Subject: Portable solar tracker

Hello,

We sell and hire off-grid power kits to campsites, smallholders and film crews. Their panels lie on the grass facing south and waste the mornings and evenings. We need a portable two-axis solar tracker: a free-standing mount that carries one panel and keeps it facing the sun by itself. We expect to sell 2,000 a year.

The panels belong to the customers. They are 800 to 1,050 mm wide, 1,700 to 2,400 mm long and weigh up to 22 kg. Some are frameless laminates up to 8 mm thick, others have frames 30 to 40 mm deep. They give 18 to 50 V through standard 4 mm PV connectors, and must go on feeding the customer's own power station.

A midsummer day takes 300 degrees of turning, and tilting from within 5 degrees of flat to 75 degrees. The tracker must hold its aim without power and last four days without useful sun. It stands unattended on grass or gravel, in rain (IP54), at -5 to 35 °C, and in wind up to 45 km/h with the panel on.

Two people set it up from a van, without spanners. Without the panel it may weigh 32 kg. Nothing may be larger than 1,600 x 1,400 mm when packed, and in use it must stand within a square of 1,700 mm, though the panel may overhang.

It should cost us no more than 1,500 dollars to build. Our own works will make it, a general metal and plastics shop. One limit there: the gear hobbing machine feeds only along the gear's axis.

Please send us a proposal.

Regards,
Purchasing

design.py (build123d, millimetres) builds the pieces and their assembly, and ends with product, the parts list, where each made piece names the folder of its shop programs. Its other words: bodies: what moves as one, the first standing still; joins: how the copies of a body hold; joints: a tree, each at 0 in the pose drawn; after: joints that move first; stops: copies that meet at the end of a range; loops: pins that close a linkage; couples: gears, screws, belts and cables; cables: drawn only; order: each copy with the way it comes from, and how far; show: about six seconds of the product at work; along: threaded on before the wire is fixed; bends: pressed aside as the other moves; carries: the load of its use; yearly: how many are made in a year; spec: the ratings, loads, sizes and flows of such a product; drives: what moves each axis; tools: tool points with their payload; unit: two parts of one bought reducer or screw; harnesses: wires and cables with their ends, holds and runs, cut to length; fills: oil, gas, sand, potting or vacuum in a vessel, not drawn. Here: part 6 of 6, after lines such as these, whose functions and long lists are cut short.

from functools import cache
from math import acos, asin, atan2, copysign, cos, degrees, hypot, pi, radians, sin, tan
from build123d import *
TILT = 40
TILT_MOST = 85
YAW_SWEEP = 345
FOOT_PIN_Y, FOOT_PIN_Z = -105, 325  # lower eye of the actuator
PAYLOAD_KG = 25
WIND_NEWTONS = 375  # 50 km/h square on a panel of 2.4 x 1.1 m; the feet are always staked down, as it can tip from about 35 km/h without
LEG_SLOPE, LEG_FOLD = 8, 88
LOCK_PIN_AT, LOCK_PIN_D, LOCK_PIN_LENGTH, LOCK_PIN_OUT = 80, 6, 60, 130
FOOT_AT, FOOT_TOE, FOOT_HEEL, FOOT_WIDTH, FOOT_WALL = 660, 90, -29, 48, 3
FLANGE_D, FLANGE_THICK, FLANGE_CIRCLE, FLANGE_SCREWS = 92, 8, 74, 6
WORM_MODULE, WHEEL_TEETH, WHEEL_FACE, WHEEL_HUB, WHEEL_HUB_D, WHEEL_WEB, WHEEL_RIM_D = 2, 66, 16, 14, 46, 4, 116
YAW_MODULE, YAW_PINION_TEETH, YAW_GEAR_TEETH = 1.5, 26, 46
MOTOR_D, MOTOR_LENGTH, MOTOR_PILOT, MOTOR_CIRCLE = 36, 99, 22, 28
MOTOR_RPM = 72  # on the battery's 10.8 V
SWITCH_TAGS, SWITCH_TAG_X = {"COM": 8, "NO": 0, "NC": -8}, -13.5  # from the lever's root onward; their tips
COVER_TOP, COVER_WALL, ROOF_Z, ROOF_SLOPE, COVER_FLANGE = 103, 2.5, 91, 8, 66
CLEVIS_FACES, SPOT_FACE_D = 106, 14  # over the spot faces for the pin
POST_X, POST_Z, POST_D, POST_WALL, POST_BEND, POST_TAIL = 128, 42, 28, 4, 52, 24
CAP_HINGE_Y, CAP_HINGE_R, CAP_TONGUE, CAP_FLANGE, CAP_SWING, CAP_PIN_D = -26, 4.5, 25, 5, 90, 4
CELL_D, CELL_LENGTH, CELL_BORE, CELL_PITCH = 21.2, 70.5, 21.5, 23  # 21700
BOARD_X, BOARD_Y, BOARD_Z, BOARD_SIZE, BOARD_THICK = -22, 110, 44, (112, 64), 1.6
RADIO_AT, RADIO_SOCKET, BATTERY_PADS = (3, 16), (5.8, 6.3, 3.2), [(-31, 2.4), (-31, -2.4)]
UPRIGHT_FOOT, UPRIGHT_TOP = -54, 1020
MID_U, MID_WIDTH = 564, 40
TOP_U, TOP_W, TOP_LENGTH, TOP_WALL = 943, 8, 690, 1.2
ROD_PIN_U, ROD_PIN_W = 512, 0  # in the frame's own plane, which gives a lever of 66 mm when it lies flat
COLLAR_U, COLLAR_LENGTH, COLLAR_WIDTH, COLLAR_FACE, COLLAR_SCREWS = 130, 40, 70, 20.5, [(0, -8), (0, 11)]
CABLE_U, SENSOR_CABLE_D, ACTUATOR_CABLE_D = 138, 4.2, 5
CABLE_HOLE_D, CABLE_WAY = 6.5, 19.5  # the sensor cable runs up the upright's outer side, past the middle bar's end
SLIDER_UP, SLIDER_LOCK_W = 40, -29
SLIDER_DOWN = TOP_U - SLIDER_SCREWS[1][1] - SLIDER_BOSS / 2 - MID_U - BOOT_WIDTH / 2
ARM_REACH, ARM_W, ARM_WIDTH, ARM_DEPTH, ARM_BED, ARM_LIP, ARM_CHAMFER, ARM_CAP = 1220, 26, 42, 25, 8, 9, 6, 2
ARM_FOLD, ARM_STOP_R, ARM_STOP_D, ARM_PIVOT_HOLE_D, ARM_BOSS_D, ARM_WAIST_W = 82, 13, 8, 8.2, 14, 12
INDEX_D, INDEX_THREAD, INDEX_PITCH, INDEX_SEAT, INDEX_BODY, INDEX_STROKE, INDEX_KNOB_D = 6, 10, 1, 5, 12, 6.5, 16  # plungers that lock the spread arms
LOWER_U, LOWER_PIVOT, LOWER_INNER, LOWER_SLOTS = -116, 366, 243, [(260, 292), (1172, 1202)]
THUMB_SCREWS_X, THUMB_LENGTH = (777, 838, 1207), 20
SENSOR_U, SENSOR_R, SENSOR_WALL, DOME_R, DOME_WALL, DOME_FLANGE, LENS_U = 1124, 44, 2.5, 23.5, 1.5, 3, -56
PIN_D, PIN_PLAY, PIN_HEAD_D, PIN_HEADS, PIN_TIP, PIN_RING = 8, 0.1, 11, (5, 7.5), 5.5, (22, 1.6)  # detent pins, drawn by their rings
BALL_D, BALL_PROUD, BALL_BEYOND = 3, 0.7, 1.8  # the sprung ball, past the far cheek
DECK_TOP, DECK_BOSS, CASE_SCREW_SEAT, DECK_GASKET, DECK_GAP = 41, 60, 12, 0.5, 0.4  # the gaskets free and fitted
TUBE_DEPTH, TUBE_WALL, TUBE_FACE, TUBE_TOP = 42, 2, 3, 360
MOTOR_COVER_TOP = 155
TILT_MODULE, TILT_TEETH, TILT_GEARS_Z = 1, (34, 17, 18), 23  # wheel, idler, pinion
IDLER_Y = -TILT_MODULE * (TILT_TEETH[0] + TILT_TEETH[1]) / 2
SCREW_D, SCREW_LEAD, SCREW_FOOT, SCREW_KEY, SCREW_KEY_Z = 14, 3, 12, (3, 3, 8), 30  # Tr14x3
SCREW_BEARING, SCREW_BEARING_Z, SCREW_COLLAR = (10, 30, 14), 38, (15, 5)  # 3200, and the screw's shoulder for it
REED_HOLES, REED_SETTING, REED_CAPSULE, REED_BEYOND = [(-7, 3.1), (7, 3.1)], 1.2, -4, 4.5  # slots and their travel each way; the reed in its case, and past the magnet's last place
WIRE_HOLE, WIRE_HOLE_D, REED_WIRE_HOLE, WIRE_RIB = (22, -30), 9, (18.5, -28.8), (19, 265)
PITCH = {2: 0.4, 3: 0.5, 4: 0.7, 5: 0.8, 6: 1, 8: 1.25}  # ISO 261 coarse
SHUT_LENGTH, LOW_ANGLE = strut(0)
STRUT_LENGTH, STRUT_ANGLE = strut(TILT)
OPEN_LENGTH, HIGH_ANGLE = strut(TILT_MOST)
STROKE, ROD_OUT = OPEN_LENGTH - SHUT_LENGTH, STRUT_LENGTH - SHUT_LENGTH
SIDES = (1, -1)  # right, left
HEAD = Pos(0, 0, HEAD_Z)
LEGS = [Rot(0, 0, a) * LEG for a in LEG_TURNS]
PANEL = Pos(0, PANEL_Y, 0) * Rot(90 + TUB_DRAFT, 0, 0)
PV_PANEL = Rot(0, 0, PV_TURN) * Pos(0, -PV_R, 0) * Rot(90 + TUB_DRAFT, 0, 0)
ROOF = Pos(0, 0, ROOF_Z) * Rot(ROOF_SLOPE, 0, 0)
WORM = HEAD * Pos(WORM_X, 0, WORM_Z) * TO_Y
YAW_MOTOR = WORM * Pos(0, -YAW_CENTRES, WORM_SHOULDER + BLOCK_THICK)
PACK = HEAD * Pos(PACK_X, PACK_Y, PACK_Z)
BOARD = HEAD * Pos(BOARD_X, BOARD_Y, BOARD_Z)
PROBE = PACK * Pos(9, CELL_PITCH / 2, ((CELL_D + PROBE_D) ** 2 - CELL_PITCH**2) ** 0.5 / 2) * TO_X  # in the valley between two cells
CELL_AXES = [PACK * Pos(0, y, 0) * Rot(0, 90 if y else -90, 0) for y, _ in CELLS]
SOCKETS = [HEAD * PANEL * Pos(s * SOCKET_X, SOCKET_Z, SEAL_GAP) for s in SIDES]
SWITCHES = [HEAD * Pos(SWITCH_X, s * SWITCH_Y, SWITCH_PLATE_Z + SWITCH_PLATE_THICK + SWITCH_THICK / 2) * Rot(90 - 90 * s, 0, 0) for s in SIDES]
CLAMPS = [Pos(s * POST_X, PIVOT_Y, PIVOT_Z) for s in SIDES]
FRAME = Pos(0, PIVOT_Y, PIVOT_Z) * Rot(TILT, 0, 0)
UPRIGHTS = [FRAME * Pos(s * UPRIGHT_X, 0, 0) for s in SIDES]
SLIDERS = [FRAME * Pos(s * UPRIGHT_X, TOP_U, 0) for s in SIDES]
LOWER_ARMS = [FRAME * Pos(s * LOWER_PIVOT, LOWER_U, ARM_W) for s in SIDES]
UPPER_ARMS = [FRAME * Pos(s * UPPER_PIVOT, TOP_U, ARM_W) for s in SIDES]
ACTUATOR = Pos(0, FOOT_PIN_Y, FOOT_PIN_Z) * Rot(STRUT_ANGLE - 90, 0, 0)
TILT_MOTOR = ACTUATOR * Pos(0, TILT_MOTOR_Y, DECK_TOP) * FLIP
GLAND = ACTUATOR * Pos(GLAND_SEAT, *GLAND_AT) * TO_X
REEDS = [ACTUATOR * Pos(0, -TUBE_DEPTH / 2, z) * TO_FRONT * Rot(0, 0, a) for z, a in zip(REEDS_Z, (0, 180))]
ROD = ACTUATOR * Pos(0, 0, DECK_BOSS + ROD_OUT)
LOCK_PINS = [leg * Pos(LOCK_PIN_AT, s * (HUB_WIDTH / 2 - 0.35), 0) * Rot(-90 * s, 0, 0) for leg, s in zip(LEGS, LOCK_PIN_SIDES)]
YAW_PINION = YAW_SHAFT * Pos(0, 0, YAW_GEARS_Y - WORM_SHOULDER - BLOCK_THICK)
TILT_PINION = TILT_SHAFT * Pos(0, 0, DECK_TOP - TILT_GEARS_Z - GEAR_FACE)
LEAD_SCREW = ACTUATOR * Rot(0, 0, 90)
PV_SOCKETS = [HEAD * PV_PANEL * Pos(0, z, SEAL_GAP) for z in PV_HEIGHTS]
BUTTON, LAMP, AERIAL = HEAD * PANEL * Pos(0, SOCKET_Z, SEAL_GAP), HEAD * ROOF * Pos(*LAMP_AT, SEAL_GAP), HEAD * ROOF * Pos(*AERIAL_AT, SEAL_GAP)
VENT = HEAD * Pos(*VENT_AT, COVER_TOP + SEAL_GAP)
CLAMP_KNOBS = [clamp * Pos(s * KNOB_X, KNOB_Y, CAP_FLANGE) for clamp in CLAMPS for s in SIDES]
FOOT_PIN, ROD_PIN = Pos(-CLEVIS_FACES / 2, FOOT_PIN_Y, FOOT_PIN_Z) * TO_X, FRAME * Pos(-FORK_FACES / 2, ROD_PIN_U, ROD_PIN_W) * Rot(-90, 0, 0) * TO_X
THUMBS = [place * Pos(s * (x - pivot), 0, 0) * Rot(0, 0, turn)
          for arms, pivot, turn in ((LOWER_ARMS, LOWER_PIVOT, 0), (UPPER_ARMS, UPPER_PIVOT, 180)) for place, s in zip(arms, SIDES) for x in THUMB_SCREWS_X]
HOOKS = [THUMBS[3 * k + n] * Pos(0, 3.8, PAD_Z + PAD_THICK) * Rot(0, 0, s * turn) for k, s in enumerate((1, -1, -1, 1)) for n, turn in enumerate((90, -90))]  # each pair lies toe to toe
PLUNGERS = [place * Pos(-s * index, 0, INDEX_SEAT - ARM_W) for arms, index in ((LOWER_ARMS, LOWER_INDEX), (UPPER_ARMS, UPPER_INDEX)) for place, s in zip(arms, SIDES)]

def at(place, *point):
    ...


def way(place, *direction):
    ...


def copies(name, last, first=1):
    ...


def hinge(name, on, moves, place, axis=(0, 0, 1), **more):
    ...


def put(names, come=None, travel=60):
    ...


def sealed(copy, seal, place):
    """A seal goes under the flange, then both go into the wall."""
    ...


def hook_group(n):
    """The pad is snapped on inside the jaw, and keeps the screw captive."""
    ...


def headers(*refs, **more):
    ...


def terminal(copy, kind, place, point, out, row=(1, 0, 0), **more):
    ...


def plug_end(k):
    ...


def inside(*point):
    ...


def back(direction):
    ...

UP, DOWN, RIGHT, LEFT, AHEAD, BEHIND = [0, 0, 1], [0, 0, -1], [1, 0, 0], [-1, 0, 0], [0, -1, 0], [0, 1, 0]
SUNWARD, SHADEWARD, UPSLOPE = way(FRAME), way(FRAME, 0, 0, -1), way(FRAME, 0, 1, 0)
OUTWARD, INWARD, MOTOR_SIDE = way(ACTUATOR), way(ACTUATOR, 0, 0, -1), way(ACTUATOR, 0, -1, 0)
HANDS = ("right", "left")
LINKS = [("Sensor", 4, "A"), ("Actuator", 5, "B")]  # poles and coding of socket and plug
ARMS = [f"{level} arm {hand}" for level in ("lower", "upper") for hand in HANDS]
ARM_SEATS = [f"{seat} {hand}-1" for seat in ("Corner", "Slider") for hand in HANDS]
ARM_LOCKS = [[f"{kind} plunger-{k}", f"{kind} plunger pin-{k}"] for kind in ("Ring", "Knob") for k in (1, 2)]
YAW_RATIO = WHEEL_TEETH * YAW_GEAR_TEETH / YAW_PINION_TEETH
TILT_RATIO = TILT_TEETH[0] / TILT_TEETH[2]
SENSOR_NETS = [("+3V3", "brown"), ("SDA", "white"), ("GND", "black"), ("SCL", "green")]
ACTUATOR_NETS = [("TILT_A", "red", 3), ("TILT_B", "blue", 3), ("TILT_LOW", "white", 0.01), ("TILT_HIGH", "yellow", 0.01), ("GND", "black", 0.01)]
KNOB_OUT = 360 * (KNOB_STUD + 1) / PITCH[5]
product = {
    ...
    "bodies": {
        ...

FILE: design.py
        "head": [copy for name, count in {
            "Chassis": 1, "Yaw circlip": 2, "Yaw seal": 1, "Thermistor": 1, "Yaw bearing outer": 2, "Worm block": 1, "Ring dowel": 2, "Worm bearing outer": 1, "Fixed bearing outer": 1, "Worm circlip": 1,
            "Block screw": 4, "Motor plate": 1, "Motor plate screw": 2, "Yaw motor": 1, "Yaw motor screw": 4,
            "Switch plate": 1, "Switch plate screw": 2, "Limit switch": 2, "Switch lever": 2, "Switch screw": 4, "Post": 2, "Post bung": 2, "Post grommet": 2, "Post sleeve": 4, "Post screw": 4, "Nut bar": 2, "Clamp block": 2,
            "Clamp block screw": 4, "Cap pin": 2, "Cell": 3, "Cell holder": 2, "Cell ring": 3, "Cell strip": 2, "Cell tab": 2, "Pack insulator": 2, "Pack board": 1, "Pack screw": 4,
            "Main board": 1, "Board screw": 4, "Sensor socket": 1, "Actuator socket": 1, "Socket nut": 2, "Sensor plug": 1, "Actuator plug": 1,
            "Button": 1, "Button nut": 1, "PV male": 1, "PV female": 1, "PV nut": 2, "Housing gasket": 1, "Cover": 1, "Cover screw": 7, "Lamp": 1, "Lamp nut": 1,
            "Aerial": 1, "Aerial nut": 1, "Vent": 1, "Vent nut": 1, "Socket seal": 2, "Button seal": 1, "Port seal": 3, "Lamp seal": 1, "Aerial seal": 1,
            "Standoff": 2, "Stow buffer": 2, "Buffer seal": 2, "Clevis gasket": 1, "Clevis": 1, "Clevis screw": 4}.items() for copy in copies(name, count)],
        "worm": ["Worm-1", "Yaw gear-1", "Gear set screw-1", "Worm bearing inner-1", "Fixed bearing inner-1", "Worm washer-1", "Worm screw-1"],
        "yaw rotor": ["Yaw motor shaft-1", "Yaw pinion-1", "Gear set screw-2"],
        **{f"cap {hand}": [f"Clamp cap-{k}"] for k, hand in enumerate(HANDS, 1)},
        **{f"knob {k}": [f"Clamp knob-{k}"] for k in (1, 2, 3, 4)},
        "frame": ["Breather-2", "Rod pin-1", "Rod pin ball-1"] + [copy for name, count in {
            "Upright right": 1, "Cable grommet": 1, "Upright left": 1, "Upright cap": 1, "Pivot tube": 1, "Pivot bush": 2, "Pivot dowel": 4, "Middle bar": 1, "Bar screw": 2, "Bar boot": 2, "Fork": 1, "Fork plate": 1,
            "Fork screw": 4, "Corner right": 1, "Corner left": 1, "Strap right": 1, "Strap left": 1, "Corner bolt": 4, "Corner screw": 12, "Collar half": 4, "Collar screw": 8,
            "Carriage stop screw": 2, "Sensor front": 1, "Sensor back": 1, "Sensor screw": 5, "Dome": 1, "Sensor board": 1, "Sensor board screw": 2, "Shade": 1, "Lens": 1,
            "Sensor gasket": 1, "Sensor grommet": 1, "Neck screw": 4, "Strap screw": 4, "Corner sleeve": 4, "Ring plunger": 2}.items() for copy in copies(name, count)],
        "carriage": ["Slider right-1", "Slider left-1", "Top bar-1", *copies("Slider back", 2), *copies("Liner", 4), *copies("Slider screw", 12), *copies("Carriage lock screw", 2),
                     *copies("Knob plunger", 2)],
        **{f"plunger {k}": [pin] for k, (_, pin) in enumerate(ARM_LOCKS, 1)},
        **{name: [f"{name.capitalize()}-1", f"Arm cap right-{k}", f"Arm cap left-{k}", *copies("Arm stop pin", 2 * k, 2 * k - 1),
                  *[copy for piece in ("Thumb screw", "Swivel pad") for copy in copies(piece, 3 * k, 3 * k - 2)],
                  *[copy for piece in ("Panel hook", "Hook screw", "Hook pad") for copy in copies(piece, 2 * k, 2 * k - 1)],
                  *([f"Lower arm screw-{k}"] if k < 3 else [f"Arm knob-{k - 2}", f"Arm knob bolt-{k - 2}"])] for k, name in enumerate(ARMS, 1)},
        "actuator": [copy for name, count in {
            "Gear case": 1, "Eye bush": 2, "Case screw": 4, "Gland": 1, "Bearing plate": 1, "Tilt motor": 1, "Tilt motor screw": 4, "Idler pin": 1, "Thrust bearing outer": 1, "Circlip": 1, "Actuator tube": 1,
            "Breather": 1, "Rod guide": 1, "Wiper": 1, "Guide screw": 4, "Motor cover": 1, "Tie rod": 2, "Tie rod washer": 2, "Dome nut": 2, "End switch": 2, "End switch screw": 4,
            "Switch cover": 1, "Cover seal": 1, "Wire grommet": 1, "Case gasket": 1, "Deck gasket": 1}.items() for copy in copies(name, count)],
        "rod": ["Push tube-1", "Lead nut-1", "Magnet holder-1", "Magnet-1", "Rod eye-1", "Eye dowel-1", *copies("Shoe", 2), *copies("Shoe screw", 4)],
        "screw": ["Lead screw-1", "Thrust bearing inner-1", "Tilt gear-1", "Gear key-1", "Gear nut-1", "Rod stop washer-1", "Rod stop screw-1"],
        "foot pin": ["Foot pin-1"],
        "detent ball": ["Foot pin ball-1"],
        "idler": ["Tilt idler-1"],
        "tilt rotor": ["Tilt motor shaft-1", "Tilt pinion-1", "Pinion set screw-1"],
    },
    "joins": [
        *[[pin, "Hub-1", "press"] for pin in copies("Leg pin", 4)],
        *[[f"Leg label-{k}", f"Leg-{k}", "glue"] for k in (1, 2, 3, 4)],
        ["Spirit level-1", "Hub-1", "glue"],
        ["Housing gasket-1", "Chassis-1", "glue"],
        ["Cam pin-1", "Worm wheel-1", "press"],
        ["Yaw seal-1", "Chassis-1", "press"],
        ["Thermistor-1", "Cell-2", "glue"],
        *[join for k in (1, 2) for join in (
            [f"Yaw bearing outer-{k}", "Chassis-1", "press"], [f"Ring dowel-{k}", "Chassis-1", "press"], [f"Pack insulator-{k}", f"Cell holder-{k}", "glue"],
            [f"Cell strip-{k}", "Pack board-1", "solder"], [f"Cell tab-{k}", "Pack board-1", "solder"], [f"Post grommet-{k}", f"Post-{k}", "press"], [f"Cap pin-{k}", f"Clamp block-{k}", "press"],
            [f"Post bung-{k}", f"Post-{k}", "press"], [f"Bar boot-{k}", "Middle bar-1", "press"], [f"Arm knob-{k}", f"Arm knob bolt-{k}", "overmould"])],
        *[[copy, f"{name.capitalize()}-1", "press"] for k, name in enumerate(ARMS, 1) for copy in (f"Arm cap right-{k}", f"Arm cap left-{k}", *copies("Arm stop pin", 2 * k, 2 * k - 1))],
        *[[ring, "Worm-1", "press"] for ring in ("Worm bearing inner-1", "Fixed bearing inner-1")],
        *[[f"Swivel pad-{k}", f"Thumb screw-{k}", "snap"] for k in range(1, len(THUMBS) + 1)],
        *[[f"Panel hook-{2 * k + n}", f"Swivel pad-{3 * k + n}", "clamp"] for k in range(len(ARMS)) for n in (1, 2)],
        *[[f"Hook pad-{k}", f"Hook screw-{k}", "snap"] for k in range(1, len(HOOKS) + 1)],
        *[[f"Cell ring-{k}", f"Cell-{k}", "glue"] for k in (1, 2, 3)],
        *[[f"Cell {strip}", f"Cell-{n}", "weld"] for strip, n in (("strip-1", 2), ("strip-1", 3), ("tab-1", 1), ("strip-2", 1), ("strip-2", 2), ("tab-2", 3))],  # spot welds
        ["Upright cap-1", "Upright left-1", "press"],
        ["Cable grommet-1", "Upright right-1", "press"],
        ["Wire grommet-1", "Bearing plate-1", "press"],

        *[[pin, "Pivot tube-1", "press"] for pin in copies("Pivot dowel", 4)],
        ["Idler pin-1", "Bearing plate-1", "press"],
        *[[screw, f"{holder}-1", "glue"] for holder, screws in {  # thread locker
            "Bearing plate": copies("Tie rod", 2), "Yaw gear": ["Gear set screw-1"], "Yaw pinion": ["Gear set screw-2"], "Tilt pinion": ["Pinion set screw-1"], "Lead screw": ["Rod stop screw-1"],
            "Worm": ["Worm screw-1"], "Chassis": copies("Block screw", 4) + copies("Standoff", 2), "Middle bar": copies("Bar screw", 2), "Fork": copies("Fork screw", 4),
            "Lead nut": copies("Shoe screw", 4), "Yaw motor": copies("Yaw motor screw", 4), "Tilt motor": copies("Tilt motor screw", 4)}.items() for screw in screws],
        *[[bush, "Gear case-1", "press"] for bush in copies("Eye bush", 2)],
        ["Thrust bearing outer-1", "Bearing plate-1", "press"],
        ["Eye dowel-1", "Rod eye-1", "press"],
        ["Rod eye-1", "Push tube-1", "glue"],  # sealant
        ["Magnet holder-1", "Push tube-1", "glue"],
        ["Magnet-1", "Magnet holder-1", "glue"],
        ["Breather-1", "Actuator tube-1", "glue"],
        ["Cover seal-1", "Actuator tube-1", "glue"],
        *[["Switch cover-1", bed, "glue"] for bed in ("Actuator tube-1", "Motor cover-1")],  # sealant
        ["Sensor gasket-1", "Sensor front-1", "glue"],
        ["Breather-2", "Sensor back-1", "glue"],
        ["Dome-1", "Sensor front-1", "glue"],
        ["Lens-1", "Sensor front-1", "glue"],
        ["Shade-1", "Sensor board-1", "glue"],
    ],
    "joints": [
        hinge("yaw", "stand", "head", HEAD, range=[-YAW_SWEEP / 2, YAW_SWEEP / 2]),  # the limit switches end it; no wire crosses this axis
        hinge("tilt", "head", "frame", FRAME, RIGHT, range=[-TILT, TILT_MOST - TILT]),
        hinge("strut", "head", "actuator", ACTUATOR, RIGHT, range=[LOW_ANGLE - STRUT_ANGLE, HIGH_ANGLE - STRUT_ANGLE]),
        hinge("stroke", "actuator", "rod", ROD, type="slide", range=[-ROD_OUT, STROKE - ROD_OUT]),
        hinge("lead screw", "actuator", "screw", ACTUATOR * Pos(0, 0, SCREW_BEARING_Z)),
        hinge("idler", "actuator", "idler", ACTUATOR * Pos(0, IDLER_Y, TILT_GEARS_Z)),
        hinge("tilt motor", "actuator", "tilt rotor", TILT_MOTOR, DOWN),
        hinge("worm", "head", "worm", WORM),
        hinge("yaw motor", "head", "yaw rotor", YAW_MOTOR),
        hinge("carriage", "frame", "carriage", SLIDERS[0], BEHIND, type="slide", range=[-SLIDER_DOWN, SLIDER_UP], holds_by=["Carriage lock screw-1", "Upright right-1"]),
        *[hinge(f"plunger {k}", "frame" if k < 3 else "carriage", f"plunger {k}", place, DOWN, type="slide", range=[0, INDEX_STROKE], holds_by=ARM_LOCKS[k - 1])
          for k, place in enumerate(PLUNGERS, 1)],
        *[hinge(name, "frame" if k < 2 else "carriage", name, place, (0, 0, s), range=[0, ARM_FOLD], after={f"plunger {k + 1}": INDEX_STROKE}, holds_by=[ARM_LOCKS[k][1], f"{name.capitalize()}-1"])
          for k, (name, place, s) in enumerate(zip(ARMS, LOWER_ARMS + UPPER_ARMS, (1, -1, -1, 1)))],
        *[hinge(f"lock pin {k}", "stand", f"lock pin {k}", place, type="slide", range=[0, LOCK_PIN_OUT], comes_out=True) for k, place in enumerate(LOCK_PINS, 1)],
        *[hinge(f"leg {k}", "stand", f"leg {k}", place, BEHIND, range=[0, LEG_FOLD], lifted=True, after={f"lock pin {k}": LOCK_PIN_OUT}, holds_by=[f"Lock pin-{k}", f"Leg-{k}"])
          for k, place in enumerate(LEGS, 1)],
        # The rod pin is drawn out in the same way; since the strut's loop closes on it, it stands as one with the frame
        hinge("foot pin", "head", "foot pin", FOOT_PIN, DOWN, type="slide", range=[0, CLEVIS_FACES + 2 * PIN_TIP], comes_out=True, after={"detent ball": BALL_PROUD + PIN_PLAY}),
        hinge("detent ball", "foot pin", "detent ball", FOOT_PIN * Pos(0, PIN_D / 2, CLEVIS_FACES + BALL_BEYOND), AHEAD, type="slide", range=[0, BALL_PROUD + PIN_PLAY],
              holds_by=["Foot pin-1", "Foot pin ball-1"]),
        *[hinge(f"knob {k}", "head", f"knob {k}", place, type="screw", pitch=PITCH[5], range=[0, KNOB_OUT], comes_out=True) for k, place in enumerate(CLAMP_KNOBS, 1)],
        *[hinge(f"cap {hand}", "head", f"cap {hand}", CLAMPS[k - 1] * Pos(0, CAP_HINGE_Y, 0), RIGHT, range=[0, CAP_SWING], after={f"knob {2 * k - 1}": KNOB_OUT, f"knob {2 * k}": KNOB_OUT},
                holds_by=[f"Clamp knob-{2 * k}", f"Clamp cap-{k}"]) for k, hand in enumerate(HANDS, 1)],
    ],
    "loops": [{"between": ["rod", "frame"], "at": at(FRAME, 0, ROD_PIN_U, ROD_PIN_W), "axis": RIGHT}],
    "couples": [
        {"follows": "worm", "drive": "yaw", "ratio": WHEEL_TEETH, "between": ["Worm-1", "Worm wheel-1"]},
        {"follows": "yaw motor", "drive": "worm", "ratio": -YAW_GEAR_TEETH / YAW_PINION_TEETH, "between": ["Yaw pinion-1", "Yaw gear-1"]},
        {"follows": "lead screw", "drive": "stroke", "ratio": -360 / SCREW_LEAD, "between": ["Lead screw-1", "Lead nut-1"], "unit": True},
        {"follows": "idler", "drive": "lead screw", "ratio": -TILT_TEETH[0] / TILT_TEETH[1], "between": ["Tilt idler-1", "Tilt gear-1"]},
        {"follows": "tilt motor", "drive": "idler", "ratio": -TILT_TEETH[1] / TILT_TEETH[2], "between": ["Tilt pinion-1", "Tilt idler-1"]},
    ],
    "bends": [[lever, "Cam pin-1"] for lever in copies("Switch lever", 2)],  # the levers swing on their switches
    "stops": [
        {"joint": "stroke", "at": -ROD_OUT, "between": ["Lead nut-1", "Bearing plate-1"]},
        {"joint": "stroke", "at": STROKE - ROD_OUT, "between": ["Lead nut-1", "Rod stop washer-1"]},
        {"joint": "carriage", "at": -SLIDER_DOWN, "between": ["Slider right-1", "Bar boot-1"]},
        {"joint": "carriage", "at": SLIDER_UP, "between": ["Slider back-1", "Carriage stop screw-1"]},
        *[{"joint": name, "at": end, "between": [f"Arm stop pin-{2 * k + 1}", ARM_SEATS[k]]} for k, name in enumerate(ARMS) for end in (0, ARM_FOLD)],
        *[{"joint": f"leg {k}", "at": end, "between": [f"Leg-{k}", "Hub-1"]} for k in (1, 2, 3, 4) for end in (0, LEG_FOLD)],
        *[{"joint": f"cap {hand}", "at": end, "between": [f"Clamp cap-{k}", f"Clamp block-{k}"]} for k, hand in enumerate(HANDS, 1) for end in (0, CAP_SWING)],
    ],
    # Motor 2.5 N m; at the current limits 4 (yaw) and 3.1 (tilt). Spur stages pass 0.95 each, the greased worm 0.38, the greased lead screw 0.38.
    "drives": [
        {"joint": "yaw", "by": ["Yaw motor-1", "Yaw motor shaft-1"], "rated": 100, "peak": 165, "speed": round(6 * MOTOR_RPM / YAW_RATIO, 1), "brake": False},
        # 3390 N at the rod, on its shortest lever of 66 mm with the frame flat
        {"joint": "tilt", "by": ["Tilt motor-1", "Tilt motor shaft-1"], "rated": 225, "peak": 278, "speed": round(MOTOR_RPM / TILT_RATIO * SCREW_LEAD / 60 * TILT_MOST / STROKE, 1), "brake": False},
    ],
    "tools": [{"on": "Middle bar-1", "at": at(FRAME, 0, (LOWER_U + TOP_U) / 2, ARM_W + ARM_BED + 5), "payload_kg": PAYLOAD_KG}],
    "carries": [{"on": [f"{name.capitalize()}-1" for name in ARMS], "newtons": round(9.81 * PAYLOAD_KG)}],
    "fills": [{"in": piece, "of": "grease", "litres": litres} for piece, litres in (("Worm block-1", 0.015), ("Gear case-1", 0.01), ("Push tube-1", 0.005))],  # NLGI 2, for life
    # Supplies: the panel, 18 to 60 V and 0.8 A, through the PV sockets (Charge) to the charger; they are a tap on the panel's own leads, which go on to its load.
    # The battery, 10.8 V and 3 A, behind the fuse and protector on its pack board, is plugged in last; its thermistor goes to the charger (Battery).
    # The button is the main switch: it breaks the battery's plus to both drives, the controller and the sensor (Front).
    # Yaw motor: first bridge (Yaw motor); each limit switch is wired COM to NO, and only when pressed holds that bridge's input for its direction low (Yaw limits).
    # Tilt motor: second bridge, with its two end switches alike (Front, left plug, Actuator).
    # Sun sensor: 3.3 V and I2C (Front, right plug, Sensor). Lamp and aerial hang on the cover.
    "harnesses": [
        {"name": "Sensor", "after": "Cable grommet-1",
         "ends": {"plug": plug_end(0), "board": {"board": "Sensor board-1", "ref": "J1", "after": "@sensor board", "fitted_in_place": True}},
         "holds": {"collar": {"by": "Collar half-1", "at": at(UPRIGHTS[0], 1.3 - COLLAR_WIDTH / 2, CABLE_U, 0), "along": RIGHT, "after": "Collar half-1"},
                   "neck": {"by": "Sensor grommet-1", "at": at(UPRIGHTS[0], 0, UPRIGHT_TOP + SENSOR_WALL / 2, 0), "along": UPSLOPE, "after": "@sensor board"}},
         "runs": [["plug", 555, [45, -255, 218], [60, -287, 270], [84, -292, 327], [120, -282, 366], [152, -262, 397], [220, -205, 432], [285, -155, 453], "collar"],
                  ["collar", 925, *[at(UPRIGHTS[0], CABLE_WAY, u, 0) for u in (CABLE_U + 60, MID_U, UPRIGHT_TOP - 120)], "neck", 35, "board"]],
         "cables": [{"kind": "4x0.14 flex cable", "d": SENSOR_CABLE_D, "from": "plug", "to": "board",
                     "cores": [[net, str(k), str(k), colour, 0.02] for k, (net, colour) in enumerate(SENSOR_NETS, 1)]}]},
        {"name": "Actuator", "after": "Eye dowel-1",
         "ends": {"plug": plug_end(1), "strip": {"on": "Gear case-1", "by": "strip", "at": at(GLAND, 0, 0, -11), "along": LEFT, "body": "actuator"},
                  "motor": terminal("Tilt motor-1", "lead", TILT_MOTOR, (10, -6, 3 - MOTOR_LENGTH), DOWN, BEHIND, pitch=3),
                  **{name: terminal(f"End switch-{k}", "solder", REEDS[k - 1], (-11.5, REED_CAPSULE, 3.5), LEFT, BEHIND, pitch=1.5, after="End switch screw-1") for k, name in enumerate(("low", "high"), 1)}},
         "holds": {"gland": {"by": "Gland-1", "at": at(GLAND, 0, 0, 12), "along": LEFT, "after": "Gland-1"},
                   "fork": {"at": at(ACTUATOR, 22, -29, 118), "along": OUTWARD}, "branch": {"at": at(ACTUATOR, *REED_WIRE_HOLE, 168), "along": OUTWARD},
                   "rib": {"by": "Switch cover-1", "at": at(ACTUATOR, WIRE_RIB[0], -TUBE_DEPTH / 2 - 1.6, WIRE_RIB[1]), "along": OUTWARD, "after": "Switch cover-1"}},
         "runs": [["plug", 360, [-28, -252, 220], [-10, -258, 268], [12, -220, 315], [48, -185, 350], [88, -155, 365], "gland", 23, "strip", 115,
                   at(ACTUATOR, 16, -36, 17), at(ACTUATOR, *WIRE_HOLE, DECK_TOP - 3), "fork", 50, at(ACTUATOR, 17, -35, 148), "motor"],
                  ["fork", 52, at(ACTUATOR, *REED_WIRE_HOLE, MOTOR_COVER_TOP - 1), "branch", 78, at(ACTUATOR, 0, -27, 184), at(ACTUATOR, -21, -25, 172), "low"],
                  ["branch", 99, "rib", 94, at(ACTUATOR, 21, -25, 336), "high"]],
         "cables": [{"kind": "5x0.34 flex cable", "d": ACTUATOR_CABLE_D, "from": "plug", "to": "strip",
                     "cores": [[net, str(k), str(k), colour, amps] for k, (net, colour, amps) in enumerate(ACTUATOR_NETS, 1)]}],
         "wires": [[net, f"strip.{k}", end, f"0.34 mm2 {colour} flex", amps] for k, ((net, colour, amps), ends) in enumerate(zip(ACTUATOR_NETS, (
             ["motor.1"], ["motor.2"], ["low.1"], ["high.1"], ["low.2", "high.2"])), 1) for end in ends]},
        {"name": "Front", "after": "Board screw-1",
         "ends": {**headers("J4", "J5", "J6"),
                  **{name: terminal(f"{name.capitalize()} socket-1", "solder", place, (0, 0, -16), DOWN, BEHIND, pitch=2.2) for name, place in zip(("sensor", "actuator"), SOCKETS)},
                  "button": terminal("Button-1", "solder", BUTTON, (0, 0, -26), DOWN, pitch=5)},
         "holds": {"join": {"at": inside(-8, FOOT_PIN_Y, 62), "along": LEFT}, "meet": {"at": inside(-62, FOOT_PIN_Y, 58), "along": LEFT},
                   **{name: {"tie": "Post-2", "at": inside(POST_D / 2 + 3.5 - POST_X, y, POST_Z + 2), "along": BEHIND} for name, y in (("tie 1", -55), ("tie 2", -5))},
                   "fan": {"at": inside(-80, 66, 80), "along": [0.8, 0.6, 0]}},
         "runs": [["sensor", 90, inside(38, -115, 50), inside(22, FOOT_PIN_Y, 62), "join", 60, inside(-25, FOOT_PIN_Y, 62), "meet", 80, "tie 1", 55, "tie 2", 95, "fan", 45, "J4"],
                  ["button", 55, inside(8, -112, 50), "join"], ["actuator", 60, inside(-39, -118, 45), "meet"], ["fan", 60, "J5"], ["fan", 75, "J6"]],
         "wires": [*[[net, f"J4.{k}", f"actuator.{k}", f"AWG22 {colour}", amps] for k, (net, colour, amps) in enumerate(ACTUATOR_NETS, 1)],
                   *[[net, f"J5.{k}", f"sensor.{k}", f"AWG26 {colour}", 0.02] for k, (net, colour) in enumerate(SENSOR_NETS, 1)],
                   ["PACK", "J6.1", "button.1", "AWG20 red", 3], ["VBAT", "J6.3", "button.2", "AWG20 orange", 3]]},
        {"name": "Yaw motor", "after": "Board screw-1",
         "ends": {**headers("J3", keyed="red housing"), "motor": terminal("Yaw motor-1", "lead", YAW_MOTOR, (-4, 11, 3 - MOTOR_LENGTH), DOWN, pitch=3)},
         "holds": {"tie": {"tie": "Yaw motor-1", "at": at(YAW_MOTOR, -14.2, 14.2, -65), "along": BEHIND}},
         "runs": [["motor", 60, at(YAW_MOTOR, -13, 17, -MOTOR_LENGTH - 6), "tie", 125, inside(30, 50, 88), "J3"]],
         "wires": [["YAW_A", "J3.1", "motor.1", "AWG22 red", 3], ["YAW_B", "J3.2", "motor.2", "AWG22 blue", 3]]},
        {"name": "Yaw limits", "after": "Board screw-1",
         "ends": {**headers("J7"),
                  **{name: terminal(f"Limit switch-{k}", "solder", SWITCHES[k - 1], (SWITCH_TAG_X, SWITCH_TAGS["COM"] / 2, 0), LEFT, BEHIND,
                                    pins={tag: at(SWITCHES[k - 1], SWITCH_TAG_X, SWITCH_TAGS[tag], 0) for tag in ("NO", "COM")}) for k, name in enumerate(("west", "east"), 1)}},
         "holds": {"meet": {"at": inside(-98, 36, 80), "along": BEHIND}},
         "runs": [["east", 80, inside(-98, 0, 76), "meet", 120, inside(-80, 54, 72), inside(-30, 70, 80), "J7"], ["west", 55, inside(-90, 16, 74), "meet"]],
         "wires": [["WEST", "J7.1", "west.NO", "AWG26 white", 0.01], ["EAST", "J7.2", "east.NO", "AWG26 yellow", 0.01],
                   ["GND", "J7.3", "west.COM", "AWG26 black", 0.01], ["GND", "J7.3", "east.COM", "AWG26 black", 0.01]]},
        {"name": "Battery", "after": "Pack board-1",
         "ends": {**headers("J2", after="Board screw-1"), **headers("J9", after="Board screw-1", fitted_in_place=True), "pack": {"board": "Pack board-1", "ref": "J1", "exit": LEFT},
                  "probe": terminal("Thermistor-1", "lead", PROBE, (0, 0, 0), DOWN, BEHIND, pitch=1.2)},
         "holds": {"meet": {"at": at(PACK, -72, 4, 32), "along": UP}},
         "runs": [["pack", 55, "meet", 70, at(PACK, -64, 7, 58), "J2"], ["probe", 105, at(PACK, -45, CELL_PITCH / 2, 9), "meet", 90, at(PACK, -50, 20, 54), "J9"]],
         "wires": [["PACK", "pack.1", "J2.2", "0.75 mm2 red silicone", 3], ["GND", "pack.2", "J2.1", "0.75 mm2 black silicone", 3],
                   ["NTC", "J9.1", "probe.1", "AWG28 grey", 0.01], ["GND", "J9.2", "probe.2", "AWG28 black", 0.01]]},
        {"name": "Charge", "after": "Board screw-1",
         "ends": {**headers("J1"),
                  **{name: terminal(f"PV {name}-1", "solder", place, (0, 0, -16), DOWN) for name, place in zip(("male", "female"), PV_SOCKETS)}},
         "holds": {"meet": {"at": inside(48, 120, 62), "along": UP}},
         "runs": [["male", 35, "meet", 60, inside(36, 116, 80), "J1"], ["female", 60, "meet"]],
         "wires": [["PV+", "J1.1", "male.1", "0.75 mm2 red silicone", 0.8], ["GND", "J1.2", "female.1", "0.75 mm2 black silicone", 0.8]]},
        {"name": "Lamp", "after": "Board screw-1",
         "ends": {**headers("J8"), "lamp": terminal("Lamp-1", "lead", LAMP, (0, 0, -9), DOWN, pitch=2)},
         "holds": {name: {"by": "tape", "on": "Cover-1", "at": at(HEAD * ROOF, x, y, -COVER_WALL - 1.1), "along": way(ROOF, *along), "after": "Vent nut-1"}
                   for name, x, y, along in (("front", -74, -110, BEHIND), ("middle", -70, -10, BEHIND), ("rear", -25, 34, RIGHT))},
         "runs": [["lamp", 110, inside(-12, -146, 54), inside(-55, -138, 55), "front", 105, "middle", 75, "rear", 110, inside(10, 48, 88), inside(0, 76, 84), "J8"]],
         "wires": [["+3V3", "J8.1", "lamp.1", "AWG28 red", 0.01], ["LAMP", "J8.2", "lamp.2", "AWG28 black", 0.01]]},
        {"name": "Aerial", "after": "Vent nut-1",
         "ends": {"radio": terminal("Main board-1", "U.FL", BOARD * Pos(*RADIO_AT, BOARD_THICK), RADIO_SOCKET, UP, RIGHT, exit=AHEAD), "aerial": terminal("Aerial-1", "lead", AERIAL, (0, 0, -9), DOWN)},
         "holds": {name: {"by": "tape", "on": "Cover-1", "at": at(HEAD * ROOF, x, y, -COVER_WALL - 0.8), "along": way(ROOF, *along)}
                   for name, x, y, along in (("side", -120, 5, BEHIND), ("rear", -70, 50, RIGHT))},
         "runs": [["aerial", 90, inside(-105, -42, 64), "side", 80, "rear", 145, inside(-25, 62, 92), inside(-12, 105, 62), "radio"]],
         "cables": [{"kind": "coax", "d": 1.13, "from": "aerial", "to": "radio", "amps": 0.01}]},
    ],
    "order": [
        put("Hub-1"),
        put("Spirit level-1", AHEAD, 20),
        *[step for k, place in enumerate(LEGS, 1) for step in (
            {"group": f"leg {k}", "steps": [put(f"Leg-{k}"), put(f"Leg label-{k}", way(place)), put(f"Foot-{k}", way(place, *RIGHT), 90), put(copies("Foot screw", 2 * k, 2 * k - 1), way(place, *DOWN), 25)]},
            put(f"@leg {k}", way(place, *RIGHT), 130), put(f"Leg pin-{k}", way(place, *AHEAD)), put(f"Lock pin-{k}", way(LOCK_PINS[k - 1])))],
        {"group": "pan", "steps": [put("Pan-1"), put("Kingpin-1", UP), put(copies("Kingpin screw", FLANGE_SCREWS), DOWN, 30)]},
        put("@pan", UP),
        put(copies("Pan screw", 8), UP),
        {"group": "chassis", "steps": [
            put("Chassis-1"), put("Yaw circlip-1", DOWN), put("Yaw circlip-2", UP), put(["Yaw bearing outer-1", "Yaw bearing inner-1"], DOWN), put("Yaw seal-1", DOWN),
            put("Bearing spacer-1", UP, 90), put(["Yaw bearing outer-2", "Yaw bearing inner-2"], UP)]},
        put("@chassis", UP, 110),
        {"group": "battery", "steps": [
            put("Cell holder-1"),
            *[step for k, place in enumerate(CELL_AXES, 1) for step in ({"group": f"cell {k}", "steps": [put(f"Cell-{k}"), put(f"Cell ring-{k}", way(place))]}, put(f"@cell {k}", RIGHT))],
            put("Cell holder-2", RIGHT), *[put(f"{piece}-{k}", side) for k, side in ((1, LEFT), (2, RIGHT)) for piece in ("Cell strip", "Cell tab", "Pack insulator")],
            put("Thermistor-1", UP), put("Pack board-1", UP)]},
        put("@battery", UP, 90),
        put(copies("Pack screw", 4), UP, 90),
        put("Wheel key-1", RIGHT, 15),
        put("Wheel key-2", LEFT, 15),
        put(copies("Ring dowel", 2), UP),
        {"group": "worm drive", "steps": [
            put("Worm block-1"),
            {"group": "worm", "steps": [put("Worm-1"), put(["Fixed bearing inner-1", "Fixed bearing outer-1"], AHEAD), put("Worm washer-1", AHEAD), put("Worm screw-1", AHEAD)]},
            put("@worm", AHEAD, 180), put("Worm circlip-1", AHEAD), put(["Worm bearing inner-1", "Worm bearing outer-1"], BEHIND),
            put("Motor plate-1", BEHIND), put(copies("Motor plate screw", 2), BEHIND), put("Yaw gear-1", BEHIND), put("Gear set screw-1", UP, 40)]},
        {"group": "wheel", "steps": [put("Worm wheel-1"), put("Cam pin-1", UP, 30), put("@worm drive", RIGHT)]},
        put("@wheel", UP, 90),  # lowered in mesh, onto the keys and the dowels
        put("Locknut-1", UP, 30),
        put(copies("Block screw", 4), UP, 90),
        put(["Yaw motor-1", "Yaw motor shaft-1"], AHEAD, 30),
        put(copies("Yaw motor screw", 4), BEHIND, 25),
        put("Yaw pinion-1", BEHIND, 25),
        put("Gear set screw-2", way(YAW_PINION, *RIGHT), 25),
        {"group": "switches", "steps": [
            put("Switch plate-1"), put(["Limit switch-1", "Switch lever-1"], UP), put(["Limit switch-2", "Switch lever-2"], UP), put(copies("Switch screw", 4), UP)]},
        put("@switches", UP),
        put(copies("Switch plate screw", 2), UP),
        *[step for k, (name, *_) in enumerate(LINKS) for step in sealed(f"{name} socket-1", f"Socket seal-{k + 1}", SOCKETS[k])],
        *sealed("Button-1", "Button seal-1", BUTTON),
        {"put": copies("Socket nut", 2), "path": [way(PANEL, 0, 0, -15), [0, 0, 70]]},
        {"put": ["Button nut-1"], "path": [way(PANEL, 0, 0, -40), [0, 0, 70]]},
        *sealed("PV male-1", "Port seal-1", PV_PANEL),
        *sealed("PV female-1", "Port seal-2", PV_PANEL),
        {"put": copies("PV nut", 2), "path": [way(PV_PANEL, 0, 0, -16), [0, 0, 90]]},
        put(copies("Post grommet", 2), AHEAD),
        put(copies("Post", 2), AHEAD, 200),
        put(copies("Post sleeve", 4), UP),
        put(copies("Post screw", 4), UP),
        put("Main board-1", UP, 90),
        put(copies("Board screw", 4), UP),
        put(copies("Standoff", 2), UP),
        put("Housing gasket-1", UP, 90),
        {"group": "cover", "steps": [
            put("Cover-1"), *sealed("Lamp-1", "Lamp seal-1", LAMP), *sealed("Aerial-1", "Aerial seal-1", AERIAL), put(["Lamp nut-1", "Aerial nut-1"], way(ROOF, *DOWN), 40),
            *sealed("Vent-1", "Port seal-3", VENT), put("Vent nut-1", DOWN)]},
        put("@cover", UP, 110),
        put(copies("Cover screw", 7), UP),
        put(copies("Buffer seal", 2), UP),
        put(copies("Stow buffer", 2), UP),
        put("Clevis gasket-1", UP),
        put("Clevis-1", UP),
        put(copies("Clevis screw", 4), UP, 100),
        put(copies("Post bung", 2), UP, 70),
        put(copies("Nut bar", 2), UP),
        put(copies("Clamp block", 2), UP),
        put(copies("Clamp block screw", 4), BEHIND, 25),
        {"group": "actuator", "steps": [
            put("Bearing plate-1"), put("Wire grommet-1", OUTWARD), put("Deck gasket-1", OUTWARD), put("Idler pin-1", INWARD),
            put(["Thrust bearing outer-1", "Thrust bearing inner-1"], OUTWARD), put("Circlip-1", OUTWARD),
            put(["Tilt motor-1", "Tilt motor shaft-1"], OUTWARD), put(copies("Tilt motor screw", 4), INWARD),
            {"group": "ram", "steps": [
                put("Push tube-1"), put("Magnet holder-1", MOTOR_SIDE), put("Magnet-1", MOTOR_SIDE),
                {"group": "screw set", "steps": [put(["Lead screw-1", "Lead nut-1"]), put("Rod stop washer-1", OUTWARD), put("Rod stop screw-1", OUTWARD)]},
                put("@screw set", INWARD, 160), put("Shoe-1", MOTOR_SIDE), put("Shoe-2", back(MOTOR_SIDE)),
                put(copies("Shoe screw", 2), MOTOR_SIDE), put(copies("Shoe screw", 4, 3), back(MOTOR_SIDE))]},
            put("@ram", OUTWARD, 140), put("Gear key-1", way(LEAD_SCREW, *RIGHT), 30), put("Tilt gear-1", INWARD), put("Gear nut-1", INWARD),
            put("Tilt idler-1", INWARD), put("Tilt pinion-1", INWARD), put("Pinion set screw-1", way(TILT_PINION, *RIGHT), 30),
            put("Actuator tube-1", OUTWARD, 440), put("Breather-1", back(MOTOR_SIDE)), put("Rod guide-1", OUTWARD, 120), put("Wiper-1", OUTWARD, 120),
            put(copies("Guide screw", 4), OUTWARD, 120), put("Rod eye-1", OUTWARD), put("Eye dowel-1", RIGHT),
            put("Case gasket-1", INWARD), put("Gear case-1", INWARD), put(copies("Case screw", 4), INWARD, 90), put("Gland-1", RIGHT), put("Eye bush-1", RIGHT), put("Eye bush-2", LEFT),
            put("Cover seal-1", MOTOR_SIDE), {"put": ["Motor cover-1"], "path": [way(ACTUATOR, 0, 0, 110), way(ACTUATOR, 0, -60, 0)]},
            put(copies("Tie rod", 2), OUTWARD, 130), put(copies("Tie rod washer", 2), OUTWARD, 20), put(copies("Dome nut", 2), OUTWARD, 20),
            put(copies("End switch", 2), MOTOR_SIDE), put(copies("End switch screw", 4), MOTOR_SIDE),
            {"put": ["Switch cover-1"], "path": [way(ACTUATOR, 0, -7, 0), way(ACTUATOR, 0, 0, 12), way(ACTUATOR, 0, -50, 0)]}]},
        put("@actuator", UP),
        put(["Foot pin-1", "Foot pin ball-1"], LEFT, 120),
        {"group": "frame", "steps": [
            put("Middle bar-1"), put("Fork-1", SHADEWARD), put("Fork plate-1", SUNWARD), put(copies("Fork screw", 4), SUNWARD),
            put("Bar boot-1", RIGHT, 100), put("Bar boot-2", LEFT, 100),
            put("Upright right-1", RIGHT), put("Bar screw-1", SHADEWARD), put("Cable grommet-1", LEFT),
            {"group": "pivot", "steps": [put("Pivot tube-1"), put("Pivot bush-1", RIGHT, 320), put("Pivot bush-2", LEFT, 320), put(copies("Pivot dowel", 2), SUNWARD)]},
            put("@pivot", LEFT, 70), put("Upright left-1", LEFT, 70), put("Bar screw-2", SHADEWARD), put(copies("Pivot dowel", 4, 3), SUNWARD),
            put(ARM_SEATS[:2], SUNWARD), put(copies("Corner screw", 12), SUNWARD), put(copies("Corner sleeve", 4), SHADEWARD),
            put(["Strap right-1", "Strap left-1"], SHADEWARD), put(copies("Corner bolt", 4), SUNWARD), put(copies("Strap screw", 4), SHADEWARD),
            {"group": "sensor", "steps": [
                put("Sensor front-1"), put("Dome-1", SHADEWARD), put("Lens-1", SUNWARD), {"group": "sensor board", "steps": [put("Sensor board-1"), put("Shade-1", SUNWARD)]},
                put("Sensor gasket-1", SHADEWARD), put("Sensor grommet-1", SHADEWARD), put("@sensor board", SHADEWARD), put(copies("Sensor board screw", 2), SHADEWARD),
                put("Sensor back-1", SHADEWARD), put(copies("Sensor screw", 5), SHADEWARD), put("Breather-2", SHADEWARD)]},
            put("@sensor", UPSLOPE), put(copies("Neck screw", 4), SUNWARD), put("Upright cap-1", UPSLOPE),
            *[step for k, side in enumerate((SUNWARD, SHADEWARD) * 2, 1) for step in (put(f"Collar half-{k}", side), put(copies("Collar screw", 2 * k, 2 * k - 1), side))],
            *[step for k, seat in zip((1, 3), ARM_SEATS[2:]) for step in ({"group": f"slider {k}", "steps": [put(seat), put(f"Liner-{k}", SHADEWARD)]}, put(f"@slider {k}", SUNWARD))],
            *[put(pair, SHADEWARD) for pair in ARM_LOCKS],
            put("Top bar-1", SHADEWARD),
            *[step for k in (1, 2) for step in ({"group": f"slider {2 * k}", "steps": [put(f"Slider back-{k}"), put(f"Liner-{2 * k}", SUNWARD)]}, put(f"@slider {2 * k}", SHADEWARD))],
            put(copies("Slider screw", 12), SHADEWARD), put(copies("Carriage lock screw", 2), SHADEWARD), put(copies("Carriage stop screw", 2), SHADEWARD),
            *[step for k, name in enumerate(ARMS, 1) for step in (
                {"group": name, "steps": [
                    put(f"{name.capitalize()}-1"), put(copies("Arm stop pin", 2 * k, 2 * k - 1), SHADEWARD), put(f"Arm cap right-{k}", RIGHT if k < 3 else LEFT),
                    put(f"Arm cap left-{k}", LEFT if k < 3 else RIGHT), put(copies("Thumb screw", 3 * k, 3 * k - 2), SHADEWARD),
                    {"put": copies("Swivel pad", 3 * k, 3 * k - 2), "path": [way(FRAME, 0, 0, 5), way(FRAME, 0, 40 if k < 3 else -40, 0)]},
                    *[step for n in (2 * k - 1, 2 * k) for step in (hook_group(n), put(f"@hook {n}", UPSLOPE if k < 3 else back(UPSLOPE)))]]},
                put(f"@{name}", SUNWARD))],
            put(copies("Lower arm screw", 2), SHADEWARD),
            *[step for k in (1, 2) for step in ({"group": f"arm knob {k}", "steps": [put(f"Arm knob bolt-{k}"), put(f"Arm knob-{k}", SHADEWARD)]}, put(f"@arm knob {k}", SHADEWARD))]]},
        put("@frame", UP, 100),
        put(copies("Clamp cap", 2), UP),
        put("Cap pin-1", RIGHT),
        put("Cap pin-2", LEFT),
        put(copies("Clamp knob", 4), UP),
        put(["Rod pin-1", "Rod pin ball-1"], LEFT, 110),
        put(["Sensor plug-1", "Actuator plug-1"], way(PANEL), 30),
    ],
    "show": [
        {"move": {"yaw": -60, "tilt": 30}, "seconds": 1.5},
        {"move": {"yaw": 0, "tilt": -25}, "seconds": 1.5},
        {"move": {"yaw": 120, "tilt": 45}, "seconds": 2},
        {"move": {"yaw": 0, "tilt": 0}, "seconds": 1.5},
    ],
    "spec": {
        "size": [2 * ARM_REACH, 2 * (FOOT_AT + FOOT_TOE), 1135],
        "grams": 28600,
        "volts": 10.8, "amps": 3, "watts": 32, "watts_lost": 2, "ka": 0.15, "cooling": "AN", "ip": 54,
        "loads": [{"on": f"{name.capitalize()}-1", "newtons": round(WIND_NEWTONS / 4), "way": SHADEWARD, "at": at(FRAME, s * THUMB_SCREWS_X[1], u, ARM_W + ARM_BED)}
                  for name, (u, s) in zip(ARMS, [(u, s) for u in (LOWER_U, TOP_U) for s in SIDES])],
        "mates": [["PV male-1", "PV male"], ["PV female-1", "PV female"], ["Gland-1", "gland M12"], ["Button-1", "22 mm device"], ["Cell-1", "cell 21700"], ["Cell holder-1", "cell holder 21700"]],
    },
}
